We want to build a crawler with a camera and lights for inspecting sewers, on a tether. Our customers fit out inspection vans. They already have the reel, the control case and the screen, and want a crawler that plugs into them. Plan on 150 a year. It works in round pipes from DN 300 to DN 600, in sewage, grit and standing water, all day. The camera should sit on the pipe's centre line in every size. A run stays in one pipe size, and the crew wears wet gloves and won't carry tools for setting up. The operator has to see ahead, all round a joint and into side connections: a full turn in 10 seconds or less, without ever having to unwind, and at least 110 degrees to either side.

It should do 10 m a minute or better and steer itself straight, on 120 m of tether. The control case gives 48 V, and the crawler may draw 70 W in normal running. The tether ends in a six-pole M16 screwed plug, with a snap hook beside it that takes the strain; allow for a 500 N pull. The crew lowers the crawler down the shaft on a hook of 10 mm wire, so the lifting point must take 200 N without the camera shifting. Keep it under 15 kg, and no longer than 500 mm in any setting, or it won't turn into the pipe. It has to be IP68 and tight at 1 bar. The camera must come off for service while everything else stays sealed. Some customers will later want small wheels on the same chassis, so leave a way to drive them.

We mill, turn, weld and assemble in house. Nearby suppliers do sheet metal, castings, plastic and rubber moulding, gears, printed parts, circuit boards, plating and anodising.

---

**What the pipe and the shaft ask for**

Three cases size the crawler: the smallest pipe, the largest pipe, and hanging from the hook. The wheels stand on the pipe's curve, so the centre line's height above the wheels' lowest points depends on the tyre. The tyre's shoulder is an arc of radius 29, centred 66.5 mm from the crawler's middle and 29 mm up. In DN 300 the pipe's centre is then at 29 + √(121² − 66.5²) = 130 mm. In DN 500 it is at 240 mm, and in DN 600 at 292 mm.

**Decisions**

1. **Four 120 mm wheels with rounded shoulders.** In DN 300 the tyre touches 33° round from its lowest point; a square shoulder would ride on its edge. Width over the tyres is 188 mm. The rubber is bonded to aluminium hubs, and one M6 screw holds each wheel.

2. **One motor per side, driving all axles of that side.** Different speeds left and right steer the crawler.
   - Four wheel motors would need four gearboxes and four bridges in the same narrow body, and a wheel that lifts would waste its motor.
   - Two 26 mm gear motors side by side need 52 mm, but only 44 mm lies between the gear pockets. They lie end to end instead, in a channel 32 mm wide.
   - Each drives its side's middle axle through a 2:1 bevel pair. Gears of 26 and 43 teeth, module 1, pass the drive to the front and rear axles.
   - The middle axles end 1.2 mm inside the large tyres' inner faces. Their 8 mm hexagon sockets will drive small wheels later.

3. **Drive force.** The motor gives 1.9 N m; 1.9 × 2 × 0.9 = 3.4 N m a side. At the tread that is 2 × 3.4 / 0.06 = 113 N. At 11.6 kg and a wet grip of 0.5 the tyres hold 57 N, so they slip before the motors stall. Speed is 30 rpm × 0.377 m = 11.3 m/min on the flat. In DN 300 the tyre rolls on a radius of 55 mm, which leaves 10.4 m/min.

4. **A heavy brass body.** Grip is weight, and it belongs low down. Brass has about three times aluminium's density; nickel plating protects it. The body is one block, with side plates seated metal to metal so that machined faces set the axles' end float.

5. **A parallelogram lift.**
   - A mast on the deck loses: the deck is at 101 mm and the head's radius is 39, so the camera can't go below 140 mm, and DN 300 needs 130.
   - A single swinging arm would tilt the camera by 56° over the travel.
   - Two outer links and one middle arm, 204 mm between pivots, keep the head level from 4° to 60°. That is 204 × (sin 60° − sin 4°) = 162 mm of travel, and the camera's axis goes from 130 to 292 mm.
   - With the lift standing straight on the deck, reaching 292 mm at 60° would take links of 245 mm. With the camera down at 130 mm they would make the crawler 498 mm long, 2 mm under the limit, and carry the head 36 mm farther ahead of the front wheels; links of 194 mm would leave the camera 44 mm low in DN 600. So an aluminium plinth under the spine raises the lower pivots by 36 mm, and the crawler is 462 mm long. Three windows lighten the plinth and let it drain, and the spine's two rear screws pass through it into the body. The front cover's head is as much taller.

6. **Set by hand, locked by two cam levers.** One setting per run doesn't justify another sealed motor.
   - The hook asks 200 N × 0.126 m = 25 N m of the lock. Four disc springs a side press with 4 × 984 = 3940 N.
   - Friction washers alone would slip at 3940 × 0.1 × 4 × 8.6 mm = 13.6 N m when wet. Four thin discs a side add eight faces of 7.8 mm mean radius, and the lock holds 38 N m.
   - A gas spring pulls a 24 mm heel on the arm and roughly balances the weight while the levers are open. With 180 N drawn in, it gives 5.1 N m against 5.4 of weight at the bottom, and 3.2 against 2.7 at the top.
   - The links are 5 mm stainless sheet: 12.6 N m each gives 58 MPa in bending across the upper bore.

7. **A lifting bar on the arm.** It is 6 mm in diameter and spans 26.8 mm: 200 × 26.8 / 4 / 21.2 = 63 MPa. There is 11.5 mm under it for the hook.

8. **A head that turns endlessly and pans 130° each way.** A wound cable would need unwinding, so a 12-way slip ring sits in the hollow spindle.
   - Rotation: 30 rpm through 18:72 teeth gives 45°/s, with 0.21 N m. I allow 0.1 N m for seals and imbalance, still to be measured.
   - Pan: 15 rpm through 18:54 gives 30°/s, with 0.19 N m.
   - Slip clutches, at 0.5 and 0.35 N m, protect the small gears when someone twists the head by hand.
   - The camera module is carried on both sides in a fork.

9. **A head that unplugs.** A 40 mm spigot with an O-ring, a locating pin and one M5 set screw joins it to the carrier. Plug and socket are each sealed, so both sides stay dry when parted.

10. **Keeping water out.** Each axle has two lip seals back to back, one for the gas inside and one for the water. Body and head are filled with dry gas and have pressure sensors. The 3 mm belly plate spans 38 mm between screw rows: 0.75 × 0.1 × 38² / 3² = 12 MPa at 1 bar.

11. **Light.** Four 2 W LEDs sit in a bar above the head and rise with it. With the camera centred in DN 300, the bar's ends clear the pipe by 43 mm.

12. **Cables and supply.** 120 m of 1 mm² cores has 4.2 Ω out and back, so 70 W arrives at about 41 V and 1.7 A. The body board makes 24 V from it. A 4 mm cable leaves the front cover through a gland, runs under the spine beside the gas spring, stores its slack in the arm and enters the carrier through a second gland.

**Making 150 a year**

- *Milled:* body, side plates, end covers, plinth, spine, arm, carrier, lamp and fork parts. Pockets have cutter-sized corners.
- *Turned:* axles, hubs, spindle, pins and bushes. The axles' wheel-bearing journals and seal lands are ground.
- *Laser-cut:* lift plates, links, belly plate, washers, discs and gaskets. Fits are reamed afterwards.
- *Hobbed:* axle gears and idlers in steel, head gears in brass.
- *Moulded:* only the tyres, 600 a year, pressed on their hubs in a mould that parts between the two rows of grooves.
- *Bought:* motors, bevel gears, bearings, seals, gas spring, levers, slip ring, camera, lasers, tether socket and labels. The camera's plug and socket must be made to our drawing.

**Assembly and service**

1. Board and idlers go into the body, then the axles with their gears and bearings, the bevel wheels and the side plates.
2. Motors go in from below on their brackets, and come out again with the gear trains shut. Belly plate and end covers follow.
3. Plinth, spine with gas spring, arm, lift plates, carrier with its labels, links and clutches. The arm's lower pins go in with the arm raised to 64°, where the spring is slack.
4. Light bar, closed from behind after its lead is plugged in.
5. Camera module, fork, spindle, bearings, rotation drive and collar; then plug in the head.
6. Wheels, gas filling and a test under water.

**Check against the brief**

- DN 300 to 600: met for passage; above the wheels the light bar reaches farthest out, and it clears DN 300 by 43 mm.
- Camera on the centre line: met by layout from DN 300 to DN 600, which ask 130 to 292 mm. The lift still needs marks for the sizes between.
- Setting without tools: met by layout, two levers; the hand force in wet gloves is to be tested.
- Full turn in 10 s, no unwinding: 8 s by gearing; to be tested with the seals' drag.
- 110° to either side: met, 130°.
- 10 m/min: 10.4 by gearing at the worst, in DN 300. Pulling 120 m of tether at that speed: to be tested.
- Running straight: to be tested. The drive motors have no encoders; the tilt sensor shows when the crawler climbs the wall.
- All day in sewage and grit: to be tested.
- Tether plug and snap hook: met, a six-pole M16 socket with a 9 mm eye above it. The control case's pole order, data and video signals are still to be asked of the customers.
- 48 V, 70 W: the drives take 48 W and the lamp 10 W, which leaves 12 W for head, boards and losses; to be tested.
- 200 N at the hook: the lock holds by calculation, 38 N m against 25 at a wet friction of 0.1; the friction is to be tested. The camera may still shift: 0.15 mm of play in each of two disc eyes lets it move up to 204 × 0.3 / 15 = 4 mm before the discs bite, so the eyes must fit closer.
- 500 N on the tether eye: met by calculation, 500 / (9 × 7) = 8 MPa in the eye, at most 500 × 13 / 4 / 18.7 = 87 MPa in the 4 mm of steel outside it, which yields at about 200, and about 270 N on each upper cover screw, an M4 that takes 1800.
- Under 15 kg: the estimate is 11.6 kg, and the solid parts may bring it to 13.1; to be weighed.
- 500 mm: met without the tether's plug, 462 mm with the lift down, the longest setting. The plug may stand out 500 − 253 − 187 = 60 mm from the rear cover; its length isn't known yet and must be checked.
- IP68 and 1 bar: to be tested. Common lip seals are rated for about 0.5 bar, so the maker must confirm 1 bar for ours, or pressure-rated ones take their place.
- Head off with the rest sealed: met by layout; to be tested under water.
- Small wheels: met, all six axles are driven.

**Weak spots**

- With the lift down, the head reaches 253 mm ahead of the front axle. The centre of gravity lies only about 27 mm behind that axle, so the front wheels carry 1 − 27 / 134 = 80 % of the weight. In reverse the tail can rise, so the reel must keep the tether taut and the controller cuts back the drive when the tilt sensor sees it. Whether the customers' reels can do that is open.
- With the head off and the levers open, the gas spring raises the lift, and a fitter's fingers may be between the links. Raise the lift to its top stop and shut the levers before the head comes off, and leave it there until the head is back; a label on each side of the carrier says so.
- Most flat gaskets don't close on metal, so their screws need a torque driver.

design.py (build123d, millimetres) builds the pieces and their assembly, and ends with product, the parts list, where each made piece names the folder of its shop programs. Its other words: bodies: what moves as one, the first standing still; joins: how the copies of a body hold; joints: a tree, each at 0 in the pose drawn; stops: copies that meet at the end of a range; loops: pins that close a linkage; couples: gears, screws, belts and cables; rolls: how it runs on the floor; cables: drawn only; order: each copy with the way it comes from, and how far; show: about six seconds of the product at work; along: threaded on before the wire is fixed; yearly: how many are made in a year; spec: the ratings, loads, sizes and flows of such a product; drives: what moves each axis; tools: tool points with their payload. Part 1 of 5:

FILE: design.py
"""Sewer inspection crawler with large wheels, hand-set camera lift, light bar and pan-and-rotate head.

x points to the crawler's left, y to its rear, z up; the origin lies on the floor under the front axle.
"""
from functools import cache
from math import acos, atan, atan2, cos, degrees, hypot, pi, radians, sin, sqrt, tan

from build123d import *


# ---- General
PITCH = {1.6: 0.35, 2: 0.4, 2.5: 0.45, 3: 0.5, 4: 0.7, 5: 0.8, 6: 1}  # ISO metric coarse
CLEAR = {1.6: 1.8, 2: 2.2, 2.5: 2.7, 3: 3.4, 4: 4.5, 6: 6.1}  # clearance drills
SUNK_HEAD = 2.24  # ISO 10642: head diameter over thread diameter
LEAD = 0.3  # lead-in of seats and shaft ends
PRESS, SLIP = 0.03, 0.04  # interference and play, both on the shaft
PIN_FIT = 0.02  # holes for m6 dowels are reamed so much under
SOFT_GASKET_T, SOFT_GASKET_GAP = 1, 0.8  # flat gaskets, free and squeezed
GASKET_RIM, GASKET_LAND = 2.5, 2  # their rim; their rings round openings and screws, and the webs that hold these
RING_CORD, RING_GROOVE = 1.5, (2, 1.18)  # O-rings and round cord, and the width and depth of their grooves
KEY_W, KEY_SUNK, KEY_OUT = 3, 1.8, 1.4  # DIN 6885 key 3 x 3: depth in shaft and hub

# ---- Body: heights from the axles, lengths from the middle axle
AXLE_Z, AXLE_PITCH = 60, 67
AXLES = (-AXLE_PITCH, 0, AXLE_PITCH)
BODY_HALF, BODY_END, BODY_LOW, BODY_TOP = 29, 105.5, -17, 41
DECK_HALF, SHOULDER, SHOULDER_BEVEL = 19.5, 30, 3  # flat top, slope of the shoulders, and the bevel at their ends
PLINTH_H, PLINTH_WINDOW, PLINTH_WINDOW_Y = 36, (54, 22), (4, 64, 124)  # raises the camera lift; its windows' length and height, and their middles as y in the product
SKIRT_X, SKIRT_END, SKIRT_LOW = 24, 76, -19  # beside the belly plate: room for the side seals under the gears
SEAL_OUT, SEAL_R = 2, 4.5  # the side seal's middle: its distance from the gear pocket, and its least radius
CHANNEL_HALF, CHANNEL_END, CHANNEL_R, CEILING = 16, 101.5, 6.5, 30  # motor bay, open below
LEDGE_X, LEDGE_L = 10, 7  # four ledges in it carry the motor brackets
WALL_X = 22  # floor of the gear pockets
PORT_D, PORT_Z, PORT_DEEP = 28, 13.5, 11  # opening under each end cover
VALVE_AT, VALVE_SEAT = (23, -84), 35
VALVE_DUCT, DUCT_PLUG = 26.5, (3, 3)  # height of the cross duct, and the set screw that shuts its mouth
PLATE_T, PLATE_BEVEL = 4.5, 4  # the side plates lie metal to metal on the body
BOSS_D, BOSS_H = 32, 15.8  # their bearing bosses
CORNER_SCREW = (93, 26)
SIDE_SCREWS = [*[(y, 27) for y in AXLES], *[(s * y, z) for s in (-1, 1) for y, z in ((15, -14.7), (52, -14.7), (85, -12.7), CORNER_SCREW)]]
GREASE_PORTS = [(-42.5, 22.5), (42.5, 22.5)]
BELLY_HALF, BELLY_END, BELLY_T = 23.5, 105, 3
BELLY_SCREWS = [(x, s * y) for x in (-19, 19) for s in (-1, 1) for y in (29, 57, 90)]
BOARD_T, MAIN_BOARD, MAIN_SPACER = 1.6, (29, 187), 12  # its sockets face the ports
MAIN_SOCKET_X, MAIN_SOCKET_Y = (3.6, 9.6), MAIN_BOARD[1] / 2  # the wide and the narrow one at each end
MAIN_SCREWS = [(x, y) for x in (-10, 10) for y in (-78, 78)] + [(0, 12)]

# ---- Drive of one side
AXLE_D, AXLE_END, BEARING_FIT = 12, 55, 0.01  # k5 under the bearings; their outer rings slide into H7
AXLE_BEARING, WHEEL_BEARING, PINION_BEARING = (12, 21, 5), (12, 28, 8), (10, 19, 5)  # 6801, 6001, 6800; bore, outside, width
AXLE_LAND, AXLE_FLOAT = AXLE_D - 0.03, 0.15  # the bearing slides over the seals' land and the wheel's seat
AXLE_SEAL, DIRT_LIP = (12, 18, 3), (0.5, 1.2)  # two seals, back to back, behind a lip of the housing: its play and thickness
GEAR_SEAT_D, GEAR_SEAT_L, GEAR_KEY_AT, GEAR_KEY_L = 14, 7.2, 3.9, 6
AXLE_COLLAR_D, GEAR_BOSS_D = 15.5, 16  # the gear is shut in between this collar and the outer bearing
WHEEL_KEY_X, WHEEL_KEY_L = 50, 8
STUB_SOCKET, STUB_MOUTH, STUB_THREAD_L = (8.05, 7), 9.4, 10  # in the middle axles, for the small wheels' plug-in stub: 8 mm hexagon (across, deep) and M6
MODULE, AXLE_TEETH, IDLER_TEETH, BACKLASH = 1, 26, 43, 0.1
GEAR_X, GEAR_W, GEAR_ROOM = 23.1, 5.5, 0.6
IDLER_Z = sqrt((MODULE * (AXLE_TEETH + IDLER_TEETH) / 2) ** 2 - (AXLE_PITCH / 2) ** 2)
IDLERS = [(-AXLE_PITCH / 2, IDLER_Z), (AXLE_PITCH / 2, IDLER_Z)]
IDLER_PIN, IDLER_PIN_X, IDLER_PIN_SEAT, IDLER_BUSH_D = (6, 14), 17.5, 3, 8
BEVEL_MODULE, BEVEL_TEETH, BEVEL_FACE = 1, (15, 30), 5.5
BEVEL_BACK, BEVEL_BORE, BEVEL_HUB = (21.5, 15.3), (6, 10), (PINION_BEARING[0] + BEARING_FIT, 16)  # pinion, wheel; lengths from the apex
BEVEL_SEAT_D, BEVEL_STUB_END, BEVEL_KEY_AT, BEVEL_KEY_L = BEVEL_BORE[1] - 0.02, 5.3, 10.5, 8  # a key drives the middle axle; places from the apex
BEVEL_SCREW_AT, BEVEL_SCREW = 12, (3, 3)  # a set screw keeps the wheel on the axle's shoulder
MOTOR_X, MOTOR_FACE = 1.5, 27.5  # the motor's axis lies off the middle, so that each pinion meets one wheel only
GEARBOX, MOTOR_CAN, MOTOR_BOSS, MOTOR_PCD = (26, 29), (25, 38), 13, 20
MOTOR_SHAFT_L, MOTOR_FLAT = 15, (2, 11.5)  # the flat's distance from the axis, and its length
BRACKET_T, BRACKET_LOW, BRACKET_TOP, BRACKET_SCREW_X, BRACKET_SCREW_Y = 11, -13.5, 15, 13, 24.7
BRACKET_PLAY = 0.1  # to each wall of the bay
BRACKET_SUNK = PINION_BEARING[2] + 0.3  # the motor's screws lie behind the pinion's bearing
BRACKET_SCREWS = [(x, y) for y in (-BRACKET_SCREW_Y, BRACKET_SCREW_Y) for x in (-BRACKET_SCREW_X, BRACKET_SCREW_X)]

# ---- Wheel: along its axis from the axle's end
TYRE_R, TYRE_LIP_R, HUB_R = 60, 44, 39.5
TYRE_IN, CROWN_END, TYRE_OUT, TYRE_SHOULDER_R, TYRE_FLANK = -9, 11.5, 39, 29, 48
GROOVES, GROOVE_W, GROOVE_DEEP, INNER_GROOVE_END, OUTER_GROOVE_START = 20, 8.5, 3, 11, 15.5
HUB_IN, HUB_OUT, HUB_RECESS_D, HUB_RECESS = -3, 37, 34, 3
HUB_POCKET, HUB_SPOKE, HUB_POCKET_DEEP = (14, 36), 10, 33
SPACER_D, SPACER_IN, SPACER_T, SPACER_PCD = 22, -9.5, 3, 45
WHEEL_HEAD, WHEEL_SHANK_D, WHEEL_THREAD_L, WHEEL_SLOT = (27, 4), 8, 11, (1.5, 2)
LOCK_WASHER = (8.4, 13, 0.8)  # under the wheel screw's head
HUB_FLOOR = HUB_OUT - HUB_RECESS - LOCK_WASHER[2]

# ---- End covers: from the middle of the port
COVER_HALF, COVER_LOW, COVER_TOP, FLANGE_T, COVER_T = 25.5, -30, 27, 7, 14.5
COVER_SCREWS = [(x, z) for z in (17, -25) for x in (-20, 20)]
COVER_SPIGOT, COVER_RING, COVER_ROOM_D = 4, (32, 2), 20
SHIELD_Z, SHIELD_BEVEL, SHIELD_EAR_R = -3, 3, 6  # the front cover's raised shield: middle and bevel of its round foot, and its corners round the upper screws
BLOCK_TOP, BLOCK_BACK, BLOCK_BEVEL = PLINTH_H + 41.5, 5.5, 3  # head of the front cover, between the lift plates
RISER_AT, GLAND_Z, RISER_W = 6.5, PLINTH_H + 29.5, 8.5  # where the lift cable leaves
GLAND_PLATE, GLAND_BORE, GLAND_SCREW_X = (17, 8, 2), 4.5, 5.75  # its two glands: a screw on each side of the cable draws a plate down on the metal
GROMMET, GLAND_SEAT = (4.2, 7, 4.8), 4.2  # their sleeves, and the depth to which the plate squeezes them: they close to 3.6 on the 4 mm jacket
COVER_HEAD_D = 7.5  # DIN 966 M4
TOW_HALF, TOW_TOP, TOW_LOW, TOW_OUT, TOW_ROOT_R = 3.5, (38.5, 20.5), 11.5, 36.5, 6.2
TOW_EYE = (21, 21, 9)  # height, distance and diameter: takes a snap hook, or a shackle with a 10 mm jaw
SOCKET_THREAD, SOCKET_THREAD_L = (18, 0.75), 12  # M16 circular connector, front mount

# ---- Lift base: y as in the product, heights from the plinth's top
DECK_Z = AXLE_Z + BODY_TOP + PLINTH_H
BODY_FRONT, BODY_REAR = AXLE_PITCH - BODY_END, AXLE_PITCH + BODY_END
NOSE_Y = BODY_FRONT - COVER_T
SPINE_HALF, LIFT_PLATE_T, LIFT_PLATE_H, NOSE_BEVEL, LUG_FOOT, LUG_R = 14.5, 5, 22, (10, 11), 118, 10.5
NOSE_SCREWS = [(-48, 5.5), (-38, 5.5)]
PIVOT_A, PIVOT_B = (113, 9), (161, 31)
SPINE_H, SPINE_BEVEL, HUMP_Y, HUMP_R = 21.5, 2, 6, 270
TUNNEL_W, TUNNEL_H, TUNNELS = 8, 18.5, ((-45.5, -25), (78, 123))  # for the cable at the nose, and for cable and spring rod between the link screws
CABLE_WAY_W, CABLE_WAY_H, CABLE_WAY_X, CABLE_WAY_Y = 6, 4.5, 12.5, (-29, -10, -5, 87, 104)  # round the gas spring; the left lift plate closes its side
WELL_W, WELL_END, WELL_TIERS = 22.4, 146, ((108, 15.5), (120, 12.5))  # the arm's cover dips in here: front end and floor of each tier
SPINE_SCREWS, SPINE_SCREW_SEAT, SPINE_STEP_Y = [(-10.5, 166.5), (10.5, 166.5)], 8, 162

# ---- The lift's balance: a gas spring in the spine pulls a heel of the arm forward
STRUT_AT, STRUT_TUBE, STRUT_ROD = (-11, 9.3), (15, 80), (4, 124)  # its front pin; diameters and lengths
STRUT_EYE, STRUT_NECK, STRUT_FORK_W = (4.1, 8, 4), (6, 11), 5  # bore, outside, thickness; width and length; the slots that take the eyes
STRUT_PIN, STRUT_PIN_X, HEEL_PIN = (4, 16), -9.5, (4, 12)
STRUT_BAY, STRUT_BAY_Y, STRUT_FORK_H, STRUT_FORK_FRONT = (16, 20), (-1.5, 82), 14.5, -17.5
HEEL_L, HEEL_ANGLE, HEEL_R, HEEL_HALF, HEEL_FORK_Z = 24, -72, 4.5, HEEL_PIN[1] / 2, -16.5
HEEL_SLOT_W, HEEL_SLOT_FRONT, HEEL_WINDOW = 13, 117, (146, 10, 10)  # the heel's pin is pressed in through the window: its place and diameter

# ---- Lift
LINK_L, LIFT_NOW, LIFT_LOW, LIFT_HIGH = 204, 50, 4, 60  # degrees above level
LINK_W, LINK_T, LINK_X, LINK_COLLAR_D = 20, 5, 23, 17.5
PIVOT_HEAD, PIVOT_SLOT, PIVOT_THREAD_L, PIVOT_PLAY = (15, 3), (1.5, 1.5), 14, 0.2
LINK_BUSH, ARM_BUSH = (10, 14, 6), (8, 10, 5.5, 15)  # bore, outside, length, flange
LINK_BUSH_OUT = (LINK_BUSH[2] - LINK_T) / 2  # so much stands out, and centres a friction washer
PIN_SUNK, PIN_RELIEF, PIN_L = 2, (4.6, 1.6), 16.1  # shoulder screws of the arm
ARM_HALF, ARM_H = 13.4, 18
ARM_DUCT_W, ARM_DUCT_FROM, ARM_DUCT_TOP, ARM_STORE = 7, 16, -4.5, (100, 3.5)  # the deep part stores the cable's slack
GUARD_HALF, GUARD_T, GUARD_SPAN, GUARD_FLARE, GUARD_NOTCH, GUARD_BEVEL = 11, 4, (18, 178), (32, 6), (10, 46), 1.5
GUARD_SCREWS = [(x, -s) for x in (-7, 7) for s in (64, 160)]
HOOK_AT, HOOK_D, HOOK_PIN_D, HOOK_STUD = (-126, 11), 6, 5, (9, 6.5, 5)  # the studs: diameter, length, and depth of their bore
HOOK_T, HOOK_SPAN, HOOK_LOW, HOOK_EYE_R = 10, (-149, -111), -1, 5
HOOK_SCREWS = [(-116.5, 4.5), (-143, 4.5)]
HOOK_POCKET, HOOK_GAP, HOOK_NOTCH = (12, 40), 11.5, 5  # room for a hook of 10 mm wire under the bar
HOOK_FLOOR, HOOK_NOTCH_FLOOR = HOOK_AT[1] - HOOK_D / 2 - HOOK_GAP, HOOK_AT[1] - HOOK_D / 2 - 0.2
CLUTCH_D, CLUTCH_BORE, CLUTCH_PILOT, FRICTION_T = 20, LINK_BUSH[0], 8, 1
DISCS, DISC_T, CLUTCH_SUNK = 4, 0.5, 2  # a pack of discs between neck and link, pinned to each in turn; the hub's flange is sunk to make room
CLUTCH_PIN, CLUTCH_PIN_R, FIXED_PIN_ANGLE, DISC_EYE_R, DISC_FLANK, DISC_PLAY = (5, 10), 15, 30, 4.5, 15, 0.15  # the discs' pins and eyes
PRESSURE_WASHER = (24, 2)
TAB_NOTCH, TAB_AT, TAB_ANGLE, TAB_PLAY = (6, 2.7), 13.5, 25, 0.2  # keys that washer to the carrier
CLUTCH_SPRING, CLUTCH_SPRINGS = (6.2, 18, 0.8, 1), 4  # bore, outside, thickness, height with the lever shut (1.5 free); nested
CAM_AT, CAM_R, CAM_THROW, CAM_PIN_D, LEVER_W, LEVER_L, LEVER_TILT = 11.1, 8, 1.2, 8, 15, 61, 8
CAM_CRADLE_R, STUD_TIP, STUD_TOP, STUD_SLOT = 12, -14, CAM_AT + 4.5, (0.8, 1.2)
STUD_THREAD, STUD_THREAD_FROM = (5, 0.5), 5.5  # in the lever's pin: against the M6 in the hub, a turn of the stud sets the springs by 0.5 mm

# ---- Carrier: from the links' upper pivot
PIVOT_D_AT = (PIVOT_B[0] - PIVOT_A[0], PIVOT_B[1] - PIVOT_A[1])
CARRIER_HALF, NECK_HALF = 31, SPINE_HALF + LIFT_PLATE_T
CARRIER_FRONT, CARRIER_REAR, CARRIER_LOW, CARRIER_CORNER = -35.5, 4, -61.5, (15, 18)
CARRIER_SHOULDER, CARRIER_SHOULDER_R, CARRIER_BEVEL, NECK_FRONT, NECK_TOP = 3.5, 11, 1, -12, 33.4
NECK_BAND, NECK_BEVEL, NECK_BEVEL_FROM, CARRIER_LUG_R, CARRIER_FORK_Y = (14, 0.6), 1.5, -10, 9.5, 33
CAMERA_Z, SPIGOT_D, SPIGOT_L = -30.5, 40, 25
SPIGOT_STEP = (41.5, 11)  # diameter and length: the O-ring passes the lock screw's hole without touching
SPIGOT_RING_IN = 2  # the carrier's wide step ends so far before the O-ring's middle, so that the ring shuts in little air
AIR_ROOM_R, AIR_ROOM, AIR_ROOM_ARCS = 16, (6, 6), ((26, 32), (122, 32), (206, 128))  # round the socket, for that air: width and depth; start and sweep of each
SOCKET_D, SOCKET_DEEP, SOCKET_GAP, SOCKET_FLANGE, SOCKET_SCREW_X, SOCKET_PEG_X = 22, 36.5, 0.5, (39, 9, 2), 14, 17.8
SOCKET_SEAT, CONTACT_R, PEG = SPIGOT_L + SOCKET_GAP + SOCKET_FLANGE[2], 6, (2, 2.5)
CARRIER_WELL_W, CARRIER_WELL_FRONT, CARRIER_WELL_TIERS, CARRIER_WELL_RIM = 14, -7, ((24, 24), (18, 7)), 2.5  # rear end and floor of each tier
SOCKET_L, SOCKET_RING_AT = 6, -4  # the socket's length, and the middle of its O-ring
SEAT_GASKET_T, SEAT_RECESS = 2, 1.55  # under the lamp
CARRIER_SHAFT, CARRIER_ENTRY_Z = (7, -1), 14.5  # cable ways; the shaft meets the socket's bore behind the O-ring
CAMERA_PIN_AT, CAMERA_PIN_OUT, CAMERA_LOCK_AT = (25, 0), 4.7, 6.5  # locating pin and set screw
EAR_Y, EAR_W, EAR_OUT, EAR_LOW, EAR_SCREW_Z, EAR_SCREW_APART = 17, 20, 45, 12.5, 17, 12
EAR_PIN_Z, EAR_PIN = 25, (3, 8)  # a dowel sets each ear's height
HEAD_LABEL, HEAD_LABEL_AT = (12, 32, 0.5), (-16, -36)  # height, length and thickness; its middle on the carrier's side

# ---- Light bar: from the middle of its seat, depths from the housing's front
LAMP_Y, LAMP_DEEP, LAMP_FACE_T, LAMP_BACK_T, LAMP_EDGE = -10, 37.5, 4.2, 3.1, 1
LAMP_END, LAMP_END_R, LAMP_TOP, LAMP_SEAT, LAMP_SEAT_R = (57.5, 3), 19, 39, 19.6, 6.5
LAMPS = [(-57.5, 3), (-20.2, 17), (20.2, 17), (57.5, 3)]
LAMP_OPENING, LAMP_OPENING_BEVEL = 23, 1.8
LAMP_RIM = [(LAMP_END[0] + 15.8 * cos(radians(a)), LAMP_END[1] + 15.8 * sin(radians(a))) for a in (52, -82)]
LAMP_SCREWS = [(0, 27.5), (0, 9), *[(s * x, z) for s in (-1, 1) for x, z in [(42, 20.5), (34.5, 0), *LAMP_RIM]]]
LAMP_BACK_SCREWS = [LAMP_SCREWS[k] for k in (0, 3, 4, 7, 8)]
LAMP_BOLT_X, LAMP_BOLT_SEAT = 41, 14
LENS_D, LENS_SEAT, LAMP_BORE, STAR_SCREW_R = 25, 3, (22.5, 14), 8
DRIVER_BAY, DRIVER_Z, LAMP_BOARD, LAMP_BOARD_SCREW_X = (68, 20, 16), 14, (54, 17), 23.5
LAMP_SPACER = 4  # leaves 2.2 under the board's pins
LAMP_WIRE_AT, LAMP_WIRE_HOLE, LAMP_WIRES = (31, 13), 3, (-0.6, 0.6)
LAMP_ENTRY, LAMP_ENTRY_SLOT, LAMP_HOLLOW = 30.5, (12, 6), 16  # the slot passes a JST PHR-3 plug

# ---- Head rotation: along the axis from the carrier's face
HEAD_D, COLLAR_L, COLLAR_BELLY, COLLAR_REAR_D, COLLAR_FRONT_D = 78, 50, 32, 61, 72.4
GRIPS, GRIP_DEEP, GRIP_CUTTER = 6, 1.4, 18
BLOCK_D, BLOCK_REAR, GEAR_BAY_D, GEAR_BAY_REAR, BLOCK_SCREW_R = 67, 17, 58, 6.5, 24.5
BLOCK_SCREW_ANGLES, HEAD_VALVE_ANGLE = (90, 210, 330), 150
ROLL_PLATE_SPOTS = ((BLOCK_SCREW_R, 30), (BLOCK_SCREW_R, 150), (16.5, 225), (16.5, 315))  # screws of the motor plate, which also keeps the rear bearing in
BLOCK_HOLLOWS, BLOCK_HOLLOW_R, BLOCK_HOLLOW = (0, 60, 120, 180), 22, (15, 26)  # angles, radius; diameter and depth
HEAD_BOARD_D, HEAD_BOARD_AT, HEAD_BOARD_SCREW_R, HEAD_BORE, HEAD_DUCT = 32.5, -12.5, 13.5, 22, (4.5, 14.2)  # the duct: diameter, radius
PLUG_D, PLUG_T, PLUG_PEG_X, STEM, STEM_SLOT = 33, 4, -14.3, (5, 4), (9, 4.1)  # the slip ring's stem: diameter, over its flats
ROLL_BEARING, ROLL_BEARING_AT, ROLL_SEAL = (17, 26, 5), (17, 32.5), (19, 25, 4)  # 6803
ROLL_FLOAT, ROLL_WAIST_D, ROLL_LAND_D = 0.1, 16.9, 19.6  # end play of the outer rings; the spindle between its seats; what bears on an inner ring
SPINDLE_BORE, SPINDLE_REAR, SPINDLE_FLANGE, SPINDLE_PCD, SPINDLE_PILOT = 12.5, -6, (36, 3), 29, (15, 2.5)
SPINDLE_THREAD, SPINDLE_THREAD_SPAN, SPINDLE_RELIEF, SPINDLE_TAIL_D = (16, 1), (0, 6.2), 1.6, 14.6
SPINDLE_KEYWAY_FLOOR, SPINDLE_KEYWAY_END = 7.4, 10.5  # for the clutch plate's tab
FINE_MODULE, PINION_TEETH, ROLL_TEETH, FINE_BACKLASH, FINE_W = 0.5, 18, 72, 0.06, 2.5
ROLL_MOTOR_R = FINE_MODULE * (PINION_TEETH + ROLL_TEETH) / 2
ROLL_GEAR_AT, ROLL_CLUTCH_D, ROLL_PLATE_T, ROLL_WIRE_R, ROLL_WIRE_ANGLE, NUT_BAY, TRENCH_W = 11, 24, 1.5, 23.5, -60, (30, 2), 10
CLUTCH_PLATE, ROLL_SPRING = (28, 1.5), (17.3, 27.7, 0.4, 0.55)
PLATE_GROMMET = (3, 5, 8, 1.5)  # bore, groove, outside, flange
ROLL_JOURNAL = ROLL_BEARING[0] + BEARING_FIT

# ---- Fork: from where the two axes of the head cross; y to the rear
FORK_R, FORK_REAR, PAN_AT, FORK_GAP = 35.3, 49.5, 100, 21.5
FORK_ROOM_R, FORK_FRONT, FACET_Y, FACET_ANGLE = 27, 21, 47, 25
CHEEK_HALF, NOSE_R, NOSE_CENTRE = 26.8, 26, (4.6, 10)
CHEEK_SCREWS, CHEEK_SCREW_Z = [(x, y) for x in (-22.5, 22.5) for y in (32, 45.5)], 24.5
LID_W, LID_Y, LID_R, LID_Z, LID_SCREWS, LID_SCREW_Z = 28, (10.5, 47), 4, 31.6, [(10.9, 15), (-10.9, 42.5)], 32.85
PAN_TEETH, PAN_IDLER_TEETH, PAN_GEAR_Z, PAN_BAY_FLOOR, PAN_CEILING = 54, 40, 27.3, 26.9, 30.2
PAN_GEAR_BORE, PAN_IDLER_BORE = 8.03, 3.03
PAN_SPRING, PAN_THREAD, PAN_NUT, PAN_CLUTCH_ROOM = (8.2, 16, 0.4, 0.525), (8, 0.5), (10, 2), (17, 33.1)  # slip clutch, two springs (0.9 free)
PAN_NUT_AT = PAN_GEAR_Z + FINE_W + PAN_SPRING[2] + PAN_SPRING[3]
TRUNNION_BORE, PAN_MAGNET, WIRE_SLOT, WIRE_SLOT_AT = 7, (9, 28, 1.8), (9.5, 3.4), 5.3  # bore and slot pass the ribbon's plugs
READER, READER_GAP, READER_PAD = (8, 5, 1.6), 0.5, (3, 0.5)  # the encoder's reader, its gap to the ring, and the adhesive pad that lifts it over the bush
READER_Y = PAN_MAGNET[1] / 2 + READER_GAP
PAN_IDLER_Y = FINE_MODULE * (PAN_TEETH + PAN_IDLER_TEETH) / 2
PAN_MOTOR_Y = PAN_IDLER_Y + FINE_MODULE * (PAN_IDLER_TEETH + PINION_TEETH) / 2
BUSH_D, BUSH_T, PAN_BEARING, TRUNNION_END = 32, 5.5, (10, 15, 3), 29.2  # 6700
BUSH_RING_AT, PAN_SHIM, PAN_END_PLAY = 3.2, (12.2, 24, 0.5), 0.1
PAN_BEARING_GLUE = 0.02  # play of its outer ring, which is bonded: the thin bearing has clearance for one press fit only
LID_SEAT = LID_Z - SOFT_GASKET_GAP
PAN_NOW, PAN_RANGE, STOP_R = 26, 130, 19

# ---- Pan module: z along the lens, y along the pan axis
MODULE_R, MODULE_H, MODULE_BEVEL, FACE_BACK, MODULE_FRONT = 26.5, 42, 1.2, 14.4, 23
MODULE_SPLIT = FACE_BACK - SOFT_GASKET_GAP
MODULE_BAY, MODULE_BAY_R, MODULE_BAY_FLOOR = (36, 28), 5.5, -16
FACE_SCREWS, FACE_SCREW_SEAT = [(x, y) for x in (-18.7, 18.7) for y in (-15.5, 15.5)], 15.8
FACE_GASKET_SLOT = (32, 4)
LEDS, LED_WINDOW = [(x, y) for x in (-11, 11) for y in (-11, 11)], (5, 2)
LIGHT_PIPE = (4.2, 5.3)  # the shank that reaches down to each LED
LASERS, LASER, SCALLOP = [(-15, 0), (15, 0)], (4, 6), (28.5, 16, 20.7)
LASER_LEADS, LASER_LEAD_HOLE = (-0.95, 0.95), 0.7
BEZEL_D, BEZEL_BORE, WINDOW, WINDOW_SEAT, LENS_BORE = 23.5, 14, (16, 1.5), 19.5, 14
LED_BOARD, CAMERA_SCREWS, CAMERA_POST = (34, 27), [(0, -11.2), (0, 11.2)], 4.4

# ---- N20 gear motors of the head
MICRO_W = 12  # width
MICRO_H = 10  # thickness over the flats
MICRO_GEARS = 9  # gearbox length
MICRO_CAN = 15  # motor length behind the gearbox
MICRO_SHAFT = 3  # shaft diameter
MICRO_FLAT = 2.5  # shaft over its flat
MICRO_SHAFT_L = 10  # shaft length from the front
MICRO_BOSS = 4  # boss round the shaft, diameter
MICRO_BOSS_H = 0.8  # boss height
MICRO_APART = 9  # the two M1.6 threads, centre to centre
N20_SCREW_X, N20_BAY_D = MICRO_APART / 2, 16
PINION_BORE, PINION_FLAT = MICRO_SHAFT + SLIP, MICRO_FLAT - MICRO_SHAFT / 2 + SLIP / 2
MICRO_SEAT = MICRO_BOSS + 0.03  # reamed: the boss sets the gears' distance


# ---- Features that many pieces share
UP, DOWN = (0, 0, 1), (0, 0, -1)
ON_BASE = (Align.CENTER, Align.CENTER, Align.MIN)
ON_TOP = (Align.CENTER, Align.CENTER, Align.MAX)


def outline(plane, *corners):
    """A closed outline; a third number rounds that corner."""
    with BuildSketch(plane) as sketch:
        Polygon(*[c[:2] for c in corners], align=None)
        for c in corners:
            if len(c) > 2:
                fillet(sketch.vertices().sort_by_distance((c[0], c[1], 0))[0], c[2])
    return sketch.sketch


def section(*corners):
    """Half section of a turned piece, as (diameter, z); a third number chamfers that corner."""
    with BuildSketch(Plane.XZ) as sketch:
        Polygon(*[(c[0] / 2, c[1]) for c in corners], align=None)
        for c in corners:
            if len(c) > 2:
                chamfer(sketch.vertices().sort_by_distance((c[0] / 2, c[1], 0))[0], c[2])
    return sketch.sketch


def both_sides(*half):
    """The corners of an outline that is symmetric about its second axis."""
    return [*half, *[(-c[0], *c[1:]) for c in reversed(half)]]


def polar(r, angle):
    return r * cos(radians(angle)), r * sin(radians(angle))


def tangent_point(point, centre, r, side):
    """Where a line from the point touches the circle."""
    dx, dy = point[0] - centre[0], point[1] - centre[1]
    x, y = polar(r, degrees(atan2(dy, dx) + side * acos(r / hypot(dx, dy))))
    return centre[0] + x, centre[1] + y


def hole(kind, at, way, d, depth, blind=False, pitch=0, mouth=0, mouth_deep=0, cone=0):
    """Cuts a hole from `at` along `way`: its mouth, a 90 degree cone, the hole proper, and the drill's point."""
    steps = [(0, 0)]
    if mouth_deep:
        steps += [(mouth, 0), (mouth, mouth_deep)]
    if cone:
        steps += [(cone, mouth_deep)] * (cone != mouth or not mouth_deep) + [(d, mouth_deep + (cone - d) / 2)]
    else:
        steps += [(d, mouth_deep)]
    steps += [(d, depth)]
    if blind and kind == "tap":
        core, end = round((d - pitch) * 20) / 20, depth + 2 * pitch
        steps += [(core, depth), (core, end), (0, end + 0.3 * core)]
    else:
        steps += [(0, depth + 0.3 * d * (blind and kind in ("drill", "ream")))]
    place = Plane(at, z_dir=way)
    revolve(place.location * section(*steps), Axis(at, way), mode=Mode.SUBTRACT)


def tapped(at, way, size, depth, blind=True, pitch=None, **mouth):
    hole("tap", at, way, size, depth, blind, pitch or PITCH[size], **mouth)


def drilled(at, way, d, depth, blind=False, **mouth):
    hole("drill", at, way, d, depth, blind, **mouth)


def reamed(at, way, d, depth, blind=False):
    hole("ream", at, way, d, depth, blind, cone=d + 2 * LEAD)


def lead_in(at, way, d):
    """Bevels the far mouth of a reamed hole."""
    hole("lead", at, way, d, 2 * LEAD, cone=d + 2 * LEAD)


def bored(at, way, d, depth, lead=LEAD):
    """A flat-bottomed H7 seat."""
    hole("bore", at, way, d, depth, True, cone=(d + 2 * lead) * bool(lead))


def spotted(at, way, d, depth):
    """A flat-bottomed hole without a fit."""
    hole("flat", at, way, d, depth, True)


def countersunk(at, way, size, depth, sunk=0):
    head = round(SUNK_HEAD * size * 20 + 1) / 20
    drilled(at, way, CLEAR[size], depth, mouth=head, mouth_deep=sunk, cone=head if sunk else SUNK_HEAD * size)


def ring_groove(at, way, ring):
    """Face groove for an O-ring (bore, cord), which it squeezes by a fifth."""
    bore, cord = ring
    cutter = section((bore, 0), (bore + 2.8 * cord, 0), (bore + 2.8 * cord, 0.8 * cord), (bore, 0.8 * cord))
    revolve(Plane(at, z_dir=way).location * cutter, Axis(at, way), mode=Mode.SUBTRACT)


def gland_seat(at, way, depth):
    """Seat for a gland's sleeve, the cable's bore, and the threads for the plate's screws."""
    spotted(at, way, GROMMET[1], GLAND_SEAT)
    drilled(at, way, GLAND_BORE, depth)
    for s in (-1, 1):
        tapped((at[0] + s * GLAND_SCREW_X, *at[1:]), way, 2, 4.8)


def gear_outline(module, teeth, backlash, z=0):
    """Involute teeth of 20 degrees, one of them on +x."""
    r = module * teeth / 2
    base, tip, root = r * cos(radians(20)), r + module, r - 1.25 * module
    involute = lambda a: tan(a) - a
    half = lambda x: degrees((pi * module / 2 - backlash) / (2 * r) + involute(radians(20)) - involute(acos(min(base / x, 1))))
    foot = max(base, root)
    flanks = [[polar(x, side * half(x)) for x in (foot, (foot + tip) / 2, tip)] for side in (-1, 1)]
    with BuildSketch() as tooth:
        with BuildLine():
            for flank in flanks:
                ThreePointArc(*flank)
            Line(flanks[0][2], flanks[1][2])
            Polyline(flanks[0][0], polar(root - module, -half(foot)), polar(root - module, half(foot)), flanks[1][0])
        make_face()
    with BuildSketch(Plane.XY.offset(z)) as sketch:
        Circle(root)
        with PolarLocations(0, teeth):
            add(tooth.sketch)
    return sketch.sketch


def keyway(bore, z0, z1):
    """Keyway of a hub, on +x."""
    with Locations((0, 0, z0)):
        Box(bore / 2 + KEY_OUT, KEY_W, z1 - z0, align=(Align.MIN, Align.CENTER, Align.MIN), mode=Mode.SUBTRACT)


def outer_groove(d, z, width, deep):
    revolve(section((d - 2 * deep, z - width / 2), (d + 1, z - width / 2), (d + 1, z + width / 2), (d - 2 * deep, z + width / 2)), Axis.Z, mode=Mode.SUBTRACT)


def driver_slot(z, slot, length):
    with Locations((0, 0, z)):
        Box(length + 2, *slot, align=ON_TOP, mode=Mode.SUBTRACT)


@cache
def plain_ring(bore, outside, height, lead=0):
    edge = (lead,) * bool(lead)
    with BuildPart() as ring:
        revolve(section((bore, 0, *edge), (outside, 0, *edge), (outside, height, *edge), (bore, height, *edge)), Axis.Z)
    return ring.part


# ---- Body and drive
def shoulder_z(x):
    return BODY_TOP - (x - DECK_HALF) * tan(radians(SHOULDER))


def gear_room(plane, out=0):
    """The pocket round the five gears of one side, or a rounded line so far outside it."""
    with BuildSketch(plane) as sketch:
        with Locations(*[(y, 0) for y in AXLES]):
            Circle(MODULE * (AXLE_TEETH + 2) / 2 + GEAR_ROOM + out)
        with Locations(*IDLERS):
            Circle(MODULE * (IDLER_TEETH + 2) / 2 + GEAR_ROOM + out)
        if out:
            fillet(sketch.vertices().filter_by_position(Axis.X, -AXLE_PITCH, AXLE_PITCH), SEAL_R + SEAL_OUT - out)
    return sketch.sketch


def make_body():
    with BuildPart() as body:
        extrude(outline(Plane.XZ, *both_sides((BODY_HALF, BODY_LOW), (BODY_HALF, shoulder_z(BODY_HALF)), (DECK_HALF, BODY_TOP))), BODY_END, both=True)
        for s in (-1, 1):
            extrude(outline(Plane.XZ, (s * SKIRT_X, BODY_LOW), (s * SKIRT_X, SKIRT_LOW), (s * BODY_HALF, SKIRT_LOW), (s * BODY_HALF, BODY_LOW)), SKIRT_END, both=True)
            shoulder = Plane((s * DECK_HALF, 0, BODY_TOP), (0, s, 0), (s * cos(radians(SHOULDER)), 0, -sin(radians(SHOULDER))))
            for k in (-1, 1):  # bevels at its ends
                extrude(outline(shoulder, (k * (BODY_END - SHOULDER_BEVEL), 0), (k * BODY_END, 0), (k * BODY_END, -SHOULDER_BEVEL)), BODY_HALF, both=True, mode=Mode.SUBTRACT)
        with BuildSketch(Plane.XY.offset(BODY_LOW)):
            RectangleRounded(2 * CHANNEL_HALF, 2 * CHANNEL_END, CHANNEL_R)
        extrude(amount=BRACKET_TOP - BODY_LOW, mode=Mode.SUBTRACT)
        with BuildSketch(Plane.XY.offset(BRACKET_TOP)):  # the board's room, round the ledges
            near, far = BRACKET_SCREW_Y - LEDGE_L / 2, BRACKET_SCREW_Y + LEDGE_L / 2
            for start, end in ((-CHANNEL_END, -far), (-near, near), (far, CHANNEL_END)):
                with Locations((0, (start + end) / 2)):
                    RectangleRounded(2 * CHANNEL_HALF, end - start, CHANNEL_R)
            Rectangle(2 * LEDGE_X, CHANNEL_END)
        extrude(amount=CEILING - BRACKET_TOP, mode=Mode.SUBTRACT)
        wall = WALL_X - CHANNEL_HALF
        for s in (-1, 1):
            inward = (-s, 0, 0)
            extrude(gear_room(Plane.YZ.offset(s * WALL_X)), s * (BODY_HALF - WALL_X), mode=Mode.SUBTRACT)
            outer, inner = (gear_room(Plane.YZ.offset(s * BODY_HALF), SEAL_OUT + k * RING_GROOVE[0] / 2) for k in (1, -1))
            extrude(outer - inner, RING_GROOVE[1], dir=inward, mode=Mode.SUBTRACT)  # groove for the side seal
            for y in AXLES:
                bored((s * WALL_X, y, 0), inward, AXLE_BEARING[1], AXLE_BEARING[2])
                drilled((s * WALL_X, y, 0), inward, AXLE_SEAL[1], wall)
            for y, z in IDLERS:
                reamed((s * WALL_X, y, z), inward, IDLER_PIN[0] - PIN_FIT, wall)
            for y, z in SIDE_SCREWS:
                tapped((s * BODY_HALF, y, z), inward, 3, 6.5)
            bored((0, s * BODY_END, PORT_Z), (0, -s, 0), PORT_D, PORT_DEEP, 0.5)
            for x, z in COVER_SCREWS:
                tapped((x, s * BODY_END, PORT_Z + z), (0, -s, 0), 4, 8.5)
        for x, y in BELLY_SCREWS:
            tapped((x, y, BODY_LOW), UP, 3, 5.5)
        for x, y in BRACKET_SCREWS:
            tapped((x, y, BRACKET_TOP), UP, 3, 7.5)
        for x, y in MAIN_SCREWS:
            tapped((x, y, CEILING), UP, 2.5, 7.2)
        for x, y in SPINE_SCREWS:
            tapped((x, y - AXLE_PITCH, BODY_TOP), DOWN, 4, 7.1)
        tapped((*VALVE_AT, BODY_TOP), DOWN, 4, BODY_TOP - VALVE_DUCT - 2, mouth=6.5, mouth_deep=BODY_TOP - VALVE_SEAT)  # gas fill port
        drilled((BODY_HALF, VALVE_AT[1], VALVE_DUCT), (-1, 0, 0), 2, BODY_HALF - CHANNEL_HALF)
        tapped((BODY_HALF, VALVE_AT[1], VALVE_DUCT), (-1, 0, 0), DUCT_PLUG[0], DUCT_PLUG[1] + 1)
    return body.part


def make_side_plate():
    top, seat = shoulder_z(BODY_HALF), WALL_X + GEAR_SEAT_L + WHEEL_BEARING[2] + AXLE_FLOAT - BODY_HALF
    with BuildPart() as plate:
        extrude(outline(Plane.XY, *both_sides((SKIRT_END, SKIRT_LOW), (SKIRT_END + 4, BODY_LOW, 6.5), (BODY_END, BODY_LOW), (BODY_END, top))), PLATE_T)
        chamfer(plate.faces().sort_by(Axis.Z)[-1].edges().filter_by(Axis.Y), PLATE_BEVEL)
        for y, angle in ((0, 90), (BODY_END - SHOULDER_BEVEL, 45), (SHOULDER_BEVEL - BODY_END, 135)):  # the top edge slopes as the shoulder, and so do its two corners
            split(bisect_by=Plane((y, top, 0), z_dir=(*polar(cos(radians(SHOULDER)), angle), sin(radians(SHOULDER)))), keep=Keep.BOTTOM)
        with Locations(*[(y, 0) for y in AXLES]):
            Cylinder(BOSS_D / 2, BOSS_H, align=ON_BASE)
        for y in AXLES:
            bored((y, 0, 0), UP, WHEEL_BEARING[1], seat)
            bored((y, 0, seat), UP, AXLE_SEAL[1], BOSS_H - DIRT_LIP[1] - seat)
            drilled((y, 0, BOSS_H), DOWN, AXLE_D + DIRT_LIP[0], DIRT_LIP[1])
        for y, z in IDLERS:
            spotted((y, z, 0), UP, IDLER_PIN[0] + 0.05, IDLER_PIN_SEAT)
        for y, z in SIDE_SCREWS:
            countersunk((y, z, PLATE_T), DOWN, 3, PLATE_T)
        for y, z in GREASE_PORTS:
            tapped((y, z, PLATE_T), DOWN, 3, PLATE_T, blind=False)
    return plate.part


def make_belly_plate():
    with BuildPart() as plate:
        with BuildSketch():
            RectangleRounded(2 * BELLY_HALF, 2 * BELLY_END, 4)
        extrude(amount=BELLY_T)
        for x, y in BELLY_SCREWS:
            countersunk((x, y, 0), UP, 3, BELLY_T)
    return plate.part


def make_belly_gasket():
    """Cut down to a rim, so that the plate squeezes it between the screws too."""
    with BuildPart() as gasket:
        with BuildSketch():
            RectangleRounded(2 * BELLY_HALF, 2 * BELLY_END, 4)
            offset(amount=-GASKET_RIM, mode=Mode.SUBTRACT)
            with Locations(*BELLY_SCREWS):
                Circle(1.6 + GASKET_LAND)
                Circle(1.6, mode=Mode.SUBTRACT)
        extrude(amount=SOFT_GASKET_T)
    return gasket.part


def key_seat(d, z, length):
    """Keyway of a shaft, on +x."""
    with BuildSketch(Plane.YZ.offset(d / 2 - KEY_SUNK)) as sketch:
        with Locations((0, z)):
            SlotOverall(length, KEY_W, rotation=90)
    extrude(sketch.sketch, KEY_W, mode=Mode.SUBTRACT)


def axle(end, *inner_end):
    """Turns a stub axle and cuts its gear's keyway; z = 0 is the shoulder against the inner bearing."""
    journal, collar, seat, land = AXLE_D + BEARING_FIT, GEAR_X - WALL_X, GEAR_SEAT_D - SLIP, GEAR_SEAT_L + WHEEL_BEARING[2]
    revolve(section(*inner_end, (journal, 0), (AXLE_COLLAR_D, 0, LEAD), (AXLE_COLLAR_D, collar), (seat, collar), (seat, GEAR_SEAT_L, LEAD), (journal, GEAR_SEAT_L),
                    (journal, land), (AXLE_LAND, land), (AXLE_LAND, end, 0.5), (0, end)), Axis.Z)
    key_seat(GEAR_SEAT_D, GEAR_KEY_AT, GEAR_KEY_L)


def make_axle():
    end = AXLE_END - WALL_X
    with BuildPart() as shaft:
        axle(end, (0, -AXLE_BEARING[2]), (AXLE_D + BEARING_FIT, -AXLE_BEARING[2], 0.5))
        key_seat(AXLE_D, WHEEL_KEY_X - WALL_X, WHEEL_KEY_L)
        tapped((0, 0, end), DOWN, 6, WHEEL_THREAD_L + 2)
    return shaft.part


def make_middle_axle():
    """Ends flush with its boss, so that nothing turns between the large tyres."""
    apex, seat, end = MOTOR_X - WALL_X, BEVEL_SEAT_D, BODY_HALF + BOSS_H - WALL_X
    with BuildPart() as shaft:
        axle(end, (0, apex + BEVEL_STUB_END), (seat, apex + BEVEL_STUB_END, LEAD), (seat, apex + BEVEL_BACK[1]), (AXLE_D + BEARING_FIT, apex + BEVEL_BACK[1], 0.5))
        tapped((0, 0, end), DOWN, 6, STUB_SOCKET[1] + STUB_THREAD_L)
        socket_key(end, *STUB_SOCKET)
        revolve(section((0, end), (STUB_MOUTH, end), (0, end - STUB_MOUTH / 2)), Axis.Z, mode=Mode.SUBTRACT)
        key_seat(BEVEL_BORE[1], apex + BEVEL_KEY_AT, BEVEL_KEY_L)
    return shaft.part


def make_axle_gear():
    height = WALL_X + GEAR_SEAT_L - GEAR_X
    with BuildPart() as gear:
        extrude(gear_outline(MODULE, AXLE_TEETH, BACKLASH), GEAR_W)
        Cylinder(GEAR_BOSS_D / 2, height, align=ON_BASE)
        revolve(section((0, 0), (GEAR_SEAT_D + 2 * LEAD, 0), (GEAR_SEAT_D, LEAD), (GEAR_SEAT_D, height), (0, height)), Axis.Z, mode=Mode.SUBTRACT)
        keyway(GEAR_SEAT_D, 0, height)
    return gear.part


def make_idler_gear():
    height = BODY_HALF - GEAR_X - 0.1
    with BuildPart() as gear:
        extrude(gear_outline(MODULE, IDLER_TEETH, BACKLASH), GEAR_W)
        Cylinder(6, height, align=ON_BASE)  # runs against the side plate
        reamed((0, 0, 0), UP, IDLER_BUSH_D, height)
    return gear.part


MOTOR_SCREWS = [polar(MOTOR_PCD / 2, 45 + 90 * k) for k in range(4)]


def make_motor_bracket():
    """Holds the motor on z = 0, and the pinion's bearing in line with it; the bay's walls guide its sides."""
    half = CHANNEL_HALF - BRACKET_PLAY
    with BuildPart() as bracket:
        extrude(outline(Plane.XY, (MOTOR_X - half, BRACKET_LOW, 1), (MOTOR_X + half, BRACKET_LOW, 1), (MOTOR_X + half, BRACKET_TOP, 1), (MOTOR_X - half, BRACKET_TOP, 1)), BRACKET_T)
        hole("ream", (0, 0, BRACKET_T), DOWN, MOTOR_BOSS, BRACKET_T)
        lead_in((0, 0, 0), UP, MOTOR_BOSS)
        bored((0, 0, BRACKET_T), DOWN, PINION_BEARING[1], PINION_BEARING[2])
        spotted((0, 0, BRACKET_T), DOWN, 14.5, PINION_BEARING[2] + 1.5)  # clears the inner ring
        for x, y in MOTOR_SCREWS:
            countersunk((x, y, BRACKET_T), DOWN, 3, BRACKET_T, sunk=BRACKET_SUNK)
        for s in (-1, 1):
            drilled((MOTOR_X + s * BRACKET_SCREW_X, BRACKET_LOW, MOTOR_FACE - BRACKET_SCREW_Y), (0, 1, 0), CLEAR[3], BRACKET_TOP - BRACKET_LOW)
    return bracket.part


def cover_seat():
    """Spigot and O-ring groove, by which an end cover meets the body."""
    revolve(section((0, 0), (PORT_D - SLIP, 0), (PORT_D - SLIP, -COVER_SPIGOT, 0.5), (0, -COVER_SPIGOT)), Axis.Z)
    ring_groove((0, 0, 0), UP, COVER_RING)


def cover_screw(x, y, face):
    drilled((x, y, face), DOWN, CLEAR[4], face, cone=COVER_HEAD_D)

def make_front_cover():
    deck = BODY_TOP - PORT_Z
    brow, cheek = [(COVER_HALF, COVER_TOP - 5.5, SHIELD_EAR_R), (NECK_HALF + 0.5, COVER_TOP)], (COVER_HALF, COVER_SCREWS[0][1] - 3)
    foot = tangent_point(cheek, (0, SHIELD_Z), COVER_HALF - SHIELD_BEVEL, -1)
    run = (cheek[0] - foot[0]) / (cheek[1] - foot[1])
    with BuildPart() as bevelled:  # the shield's bevel runs out below the upper screws
        with BuildSketch(Plane.XY.offset(COVER_T)):
            Polygon(*both_sides(foot, (cheek[0] + run * (COVER_TOP - cheek[1]), COVER_TOP)), align=None)
            with Locations((0, SHIELD_Z)):
                Circle(COVER_HALF - SHIELD_BEVEL)
        extrude(amount=-COVER_T, taper=-45)
    with BuildPart() as cover:
        with BuildSketch():
            add(outline(Plane.XY, *both_sides((COVER_HALF, SHIELD_Z), *brow)))
            with Locations((0, SHIELD_Z)):
                Circle(COVER_HALF)
        extrude(amount=COVER_T)
        add(bevelled.part, mode=Mode.INTERSECT)
        extrude(outline(Plane.XY, *both_sides((COVER_HALF, COVER_LOW, 5), *brow)), FLANGE_T)
        extrude(outline(Plane.YZ, (COVER_TOP - 1, 0), (deck + 0.1, 0), (deck + 0.1, -BLOCK_BACK), (BLOCK_TOP, -BLOCK_BACK), (BLOCK_TOP, COVER_T - BLOCK_BEVEL),
                        (BLOCK_TOP - BLOCK_BEVEL, COVER_T), (COVER_TOP - 1, COVER_T)), SPINE_HALF, both=True)
        cover_seat()
        spotted((0, 0, -COVER_SPIGOT), UP, COVER_ROOM_D, COVER_SPIGOT + COVER_T - 3.5)
        with BuildSketch(Plane.XZ.offset(-BLOCK_TOP)):  # the gland's plate lies here, and the cable bends back
            SlotCenterPoint((0, -BLOCK_BACK), (0, RISER_AT), RISER_W)
            with Locations((0, RISER_AT)):
                SlotOverall(GLAND_PLATE[0] + 0.5, RISER_W)
        extrude(amount=BLOCK_TOP - GLAND_Z, mode=Mode.SUBTRACT)
        gland_seat((0, GLAND_Z, RISER_AT), (0, -1, 0), GLAND_Z - 8)
        for x, y in COVER_SCREWS:
            cover_screw(x, y, COVER_T if y > 0 else FLANGE_T)
        for s in (-1, 1):
            for y, z in NOSE_SCREWS:
                tapped((s * SPINE_HALF, deck + PLINTH_H + z, BODY_FRONT - y), (-s, 0, 0), 4, 6.2)
    return cover.part


def make_rear_cover():
    with BuildPart() as cover:
        extrude(outline(Plane.XY, *both_sides((COVER_HALF, COVER_LOW, 5), (COVER_HALF, COVER_TOP - 5.5), (NECK_HALF + 0.5, COVER_TOP))), FLANGE_T)
        extrude(outline(Plane.XY, *both_sides((COVER_HALF, COVER_LOW, 5), (COVER_HALF, TOW_LOW), (TOW_HALF, TOW_LOW, TOW_ROOT_R), (TOW_HALF, TOW_EYE[0]))), COVER_T)  # round the socket
        extrude(outline(Plane.YZ, (TOW_LOW, 0), (TOW_TOP[0], 0), TOW_TOP, (TOW_LOW, TOW_OUT, 3)), TOW_HALF, both=True)
        cover_seat()
        drilled((TOW_HALF + 1, *TOW_EYE[:2]), (-1, 0, 0), TOW_EYE[2], 2 * TOW_HALF + 2)
        tapped((0, 0, COVER_T), DOWN, SOCKET_THREAD[0], COVER_T + COVER_SPIGOT, blind=False, pitch=SOCKET_THREAD[1])
        for x, y in COVER_SCREWS:
            cover_screw(x, y, FLANGE_T if y > 0 else COVER_T)
    return cover.part


def make_gland_plate():
    """Squeezes a sleeve on the lift cable."""
    with BuildPart() as plate:
        with BuildSketch():
            SlotOverall(*GLAND_PLATE[:2])
            Circle(GLAND_BORE / 2, mode=Mode.SUBTRACT)
            with Locations((-GLAND_SCREW_X, 0), (GLAND_SCREW_X, 0)):
                Circle(CLEAR[2] / 2, mode=Mode.SUBTRACT)
        extrude(amount=GLAND_PLATE[2])
    return plate.part


def make_main_board():
    with BuildPart() as board:
        with BuildSketch():
            RectangleRounded(*MAIN_BOARD, 2)
            with Locations(*[(s * CHANNEL_HALF, y) for s in (-1, 1) for y in (-BRACKET_SCREW_Y, BRACKET_SCREW_Y)]):  # notches for the ledges
                RectangleRounded(2 * (CHANNEL_HALF - LEDGE_X) + 1, LEDGE_L + CHANNEL_R, 1, mode=Mode.SUBTRACT)
            with Locations(*MAIN_SCREWS):
                Circle(CLEAR[2.5] / 2, mode=Mode.SUBTRACT)
        extrude(amount=BOARD_T)
    return board.part


# ---- Wheels
SPACER_SCREWS = [polar(SPACER_PCD / 2, 90 * k) for k in range(4)]


def tyre_section(under):
    """The tyre's section, so far under the tread; the grooves run out at the lip."""
    r, shoulder = TYRE_R - under, TYRE_SHOULDER_R - under
    knee = CROWN_END + shoulder * tan(radians(TYRE_FLANK / 2))
    return outline(Plane.XZ, (TYRE_LIP_R - under / 2, TYRE_OUT), (0, TYRE_OUT), (0, TYRE_IN), (r, TYRE_IN), (r, knee, shoulder))


def make_tyre():
    with BuildPart() as groove:
        with BuildSketch(Plane.YZ.offset(HUB_R)):
            with Locations((0, OUTER_GROOVE_START + TYRE_OUT / 2)):
                SlotOverall(TYRE_OUT, GROOVE_W, rotation=90)
        extrude(amount=TYRE_R - HUB_R + 1)
        extrude(tyre_section(GROOVE_DEEP), GROOVE_W, both=True, mode=Mode.SUBTRACT)
        split(bisect_by=Plane.XY.offset(TYRE_OUT), keep=Keep.BOTTOM)
        with BuildSketch(Plane.YZ.rotated((0, 0, 180 / GROOVES)).offset(TYRE_R - GROOVE_DEEP)):
            with Locations((0, INNER_GROOVE_END - TYRE_OUT / 2)):
                SlotOverall(TYRE_OUT, GROOVE_W, rotation=90)
        extrude(amount=2 * GROOVE_DEEP)
    with BuildPart() as tyre:
        revolve(Rot(0, 0, 90 / GROOVES) * tyre_section(0), Axis.Z)
        chamfer(tyre.edges().sort_by(Axis.Z)[0], 1)
        Cylinder(HUB_R, 4 * TYRE_OUT, mode=Mode.SUBTRACT)
        with PolarLocations(0, GROOVES):
            add(groove.part, mode=Mode.SUBTRACT)
    return tyre.part


def make_hub():
    bore = WHEEL_SHANK_D + 0.2
    with BuildPart() as hub:
        revolve(section((bore, 0), (SPACER_D, 0), (SPACER_D, HUB_IN, LEAD), (2 * HUB_R, HUB_IN), (2 * HUB_R, HUB_OUT), (HUB_RECESS_D, HUB_OUT, 1.5),
                        (HUB_RECESS_D, HUB_FLOOR), (bore, HUB_FLOOR)), Axis.Z)
        with BuildSketch(Plane.XY.offset(HUB_IN)) as pockets:
            Circle(HUB_POCKET[1])
            Circle(HUB_POCKET[0], mode=Mode.SUBTRACT)
            Rectangle(2 * HUB_R, HUB_SPOKE, mode=Mode.SUBTRACT)
            Rectangle(HUB_SPOKE, 2 * HUB_R, mode=Mode.SUBTRACT)
            fillet(pockets.vertices(), 5.5)
        extrude(amount=HUB_POCKET_DEEP, mode=Mode.SUBTRACT)
        for x, y in SPACER_SCREWS:
            tapped((x, y, HUB_IN), UP, 3, 8)
    return hub.part


def make_wheel_spacer():
    face, rim, pilot = HUB_IN - SPACER_T, 2 * HUB_R - 0.4, SPACER_D - SLIP
    with BuildPart() as spacer:
        revolve(section((AXLE_D, SPACER_IN, LEAD), (SPACER_D, SPACER_IN, 0.5), (SPACER_D, face), (rim, face, 0.5), (rim, HUB_IN), (pilot, HUB_IN),
                        (pilot, -0.2, LEAD), (AXLE_D, -0.2)), Axis.Z)
        keyway(AXLE_D, SPACER_IN, 0)
        for x, y in SPACER_SCREWS:
            countersunk((x, y, face), UP, 3, SPACER_T)
    return spacer.part


def make_wheel_screw():
    seat = HUB_OUT - HUB_RECESS
    with BuildPart() as screw:
        revolve(section((0, -WHEEL_THREAD_L), (6, -WHEEL_THREAD_L, 0.7), (6, 4), (WHEEL_SHANK_D, 4, 0.5), (WHEEL_SHANK_D, seat), (WHEEL_HEAD[0], seat),
                        (WHEEL_HEAD[0], seat + WHEEL_HEAD[1], 0.8), (0, seat + WHEEL_HEAD[1])), Axis.Z)
        driver_slot(seat + WHEEL_HEAD[1], WHEEL_SLOT, WHEEL_HEAD[0])
    return screw.part


# ---- Lift
GUARD_UNDER = ARM_H / 2 + GUARD_T  # the arm's cover lies on the hump when the lift is down
SPINE_STEP = (BODY_FRONT + BLOCK_BACK + 0.5, PORT_Z + BLOCK_TOP - BODY_TOP - PLINTH_H + 0.1)  # clears the front cover's head
HUMP_Z = PIVOT_B[1] - (HUMP_R + GUARD_UNDER - (PIVOT_B[0] - HUMP_Y) * sin(radians(LIFT_LOW))) / cos(radians(LIFT_LOW))
HEEL_AT = polar(HEEL_L, HEEL_ANGLE)
CABLE_WAY = list(zip((0, CABLE_WAY_X, CABLE_WAY_X, CABLE_WAY_X, (TUNNEL_W - CABLE_WAY_W) / 2), CABLE_WAY_Y))
CABLE_WAY_PARTS = ((CABLE_WAY[:3], TUNNEL_H), (CABLE_WAY[2:], CABLE_WAY_H))  # the cable comes down to the plinth in the first


def lift_plate(side):
    """Flat in x and y; z = 0 is its inner face."""
    foot = (LUG_FOOT, LIFT_PLATE_H)
    back = PIVOT_B[0] + LUG_R
    with BuildPart() as plate:
        extrude(outline(Plane.XY, (NOSE_Y, 0), (back, 0), (back, PIVOT_B[1]), tangent_point(foot, PIVOT_B, LUG_R, -1), (*foot, 10),
                        (NOSE_Y + NOSE_BEVEL[0], LIFT_PLATE_H), (NOSE_Y, LIFT_PLATE_H - NOSE_BEVEL[1])), side * LIFT_PLATE_T)
        with BuildSketch():
            with Locations(PIVOT_B):
                Circle(LUG_R)
        extrude(amount=side * LIFT_PLATE_T)
        face, inward = side * LIFT_PLATE_T, (0, 0, -side)
        for y, z in NOSE_SCREWS:
            drilled((y, z, face), inward, CLEAR[4], LIFT_PLATE_T, cone=COVER_HEAD_D)
        drilled((*PIVOT_A, face), inward, CLEAR[6], LIFT_PLATE_T)
        reamed((*PIVOT_B, 0), (0, 0, side), ARM_BUSH[1], LIFT_PLATE_T)
    return plate.part


def make_left_lift_plate():
    return lift_plate(1)


def make_right_lift_plate():
    return lift_plate(-1)


def channel(width, height, *points):
    """Cuts a round-ended channel up from z = 0."""
    with BuildSketch() as sketch:
        for a, b in zip(points, points[1:]):
            SlotCenterPoint(((a[0] + b[0]) / 2, (a[1] + b[1]) / 2), b, width)
    extrude(sketch.sketch, height, dir=UP, mode=Mode.SUBTRACT)
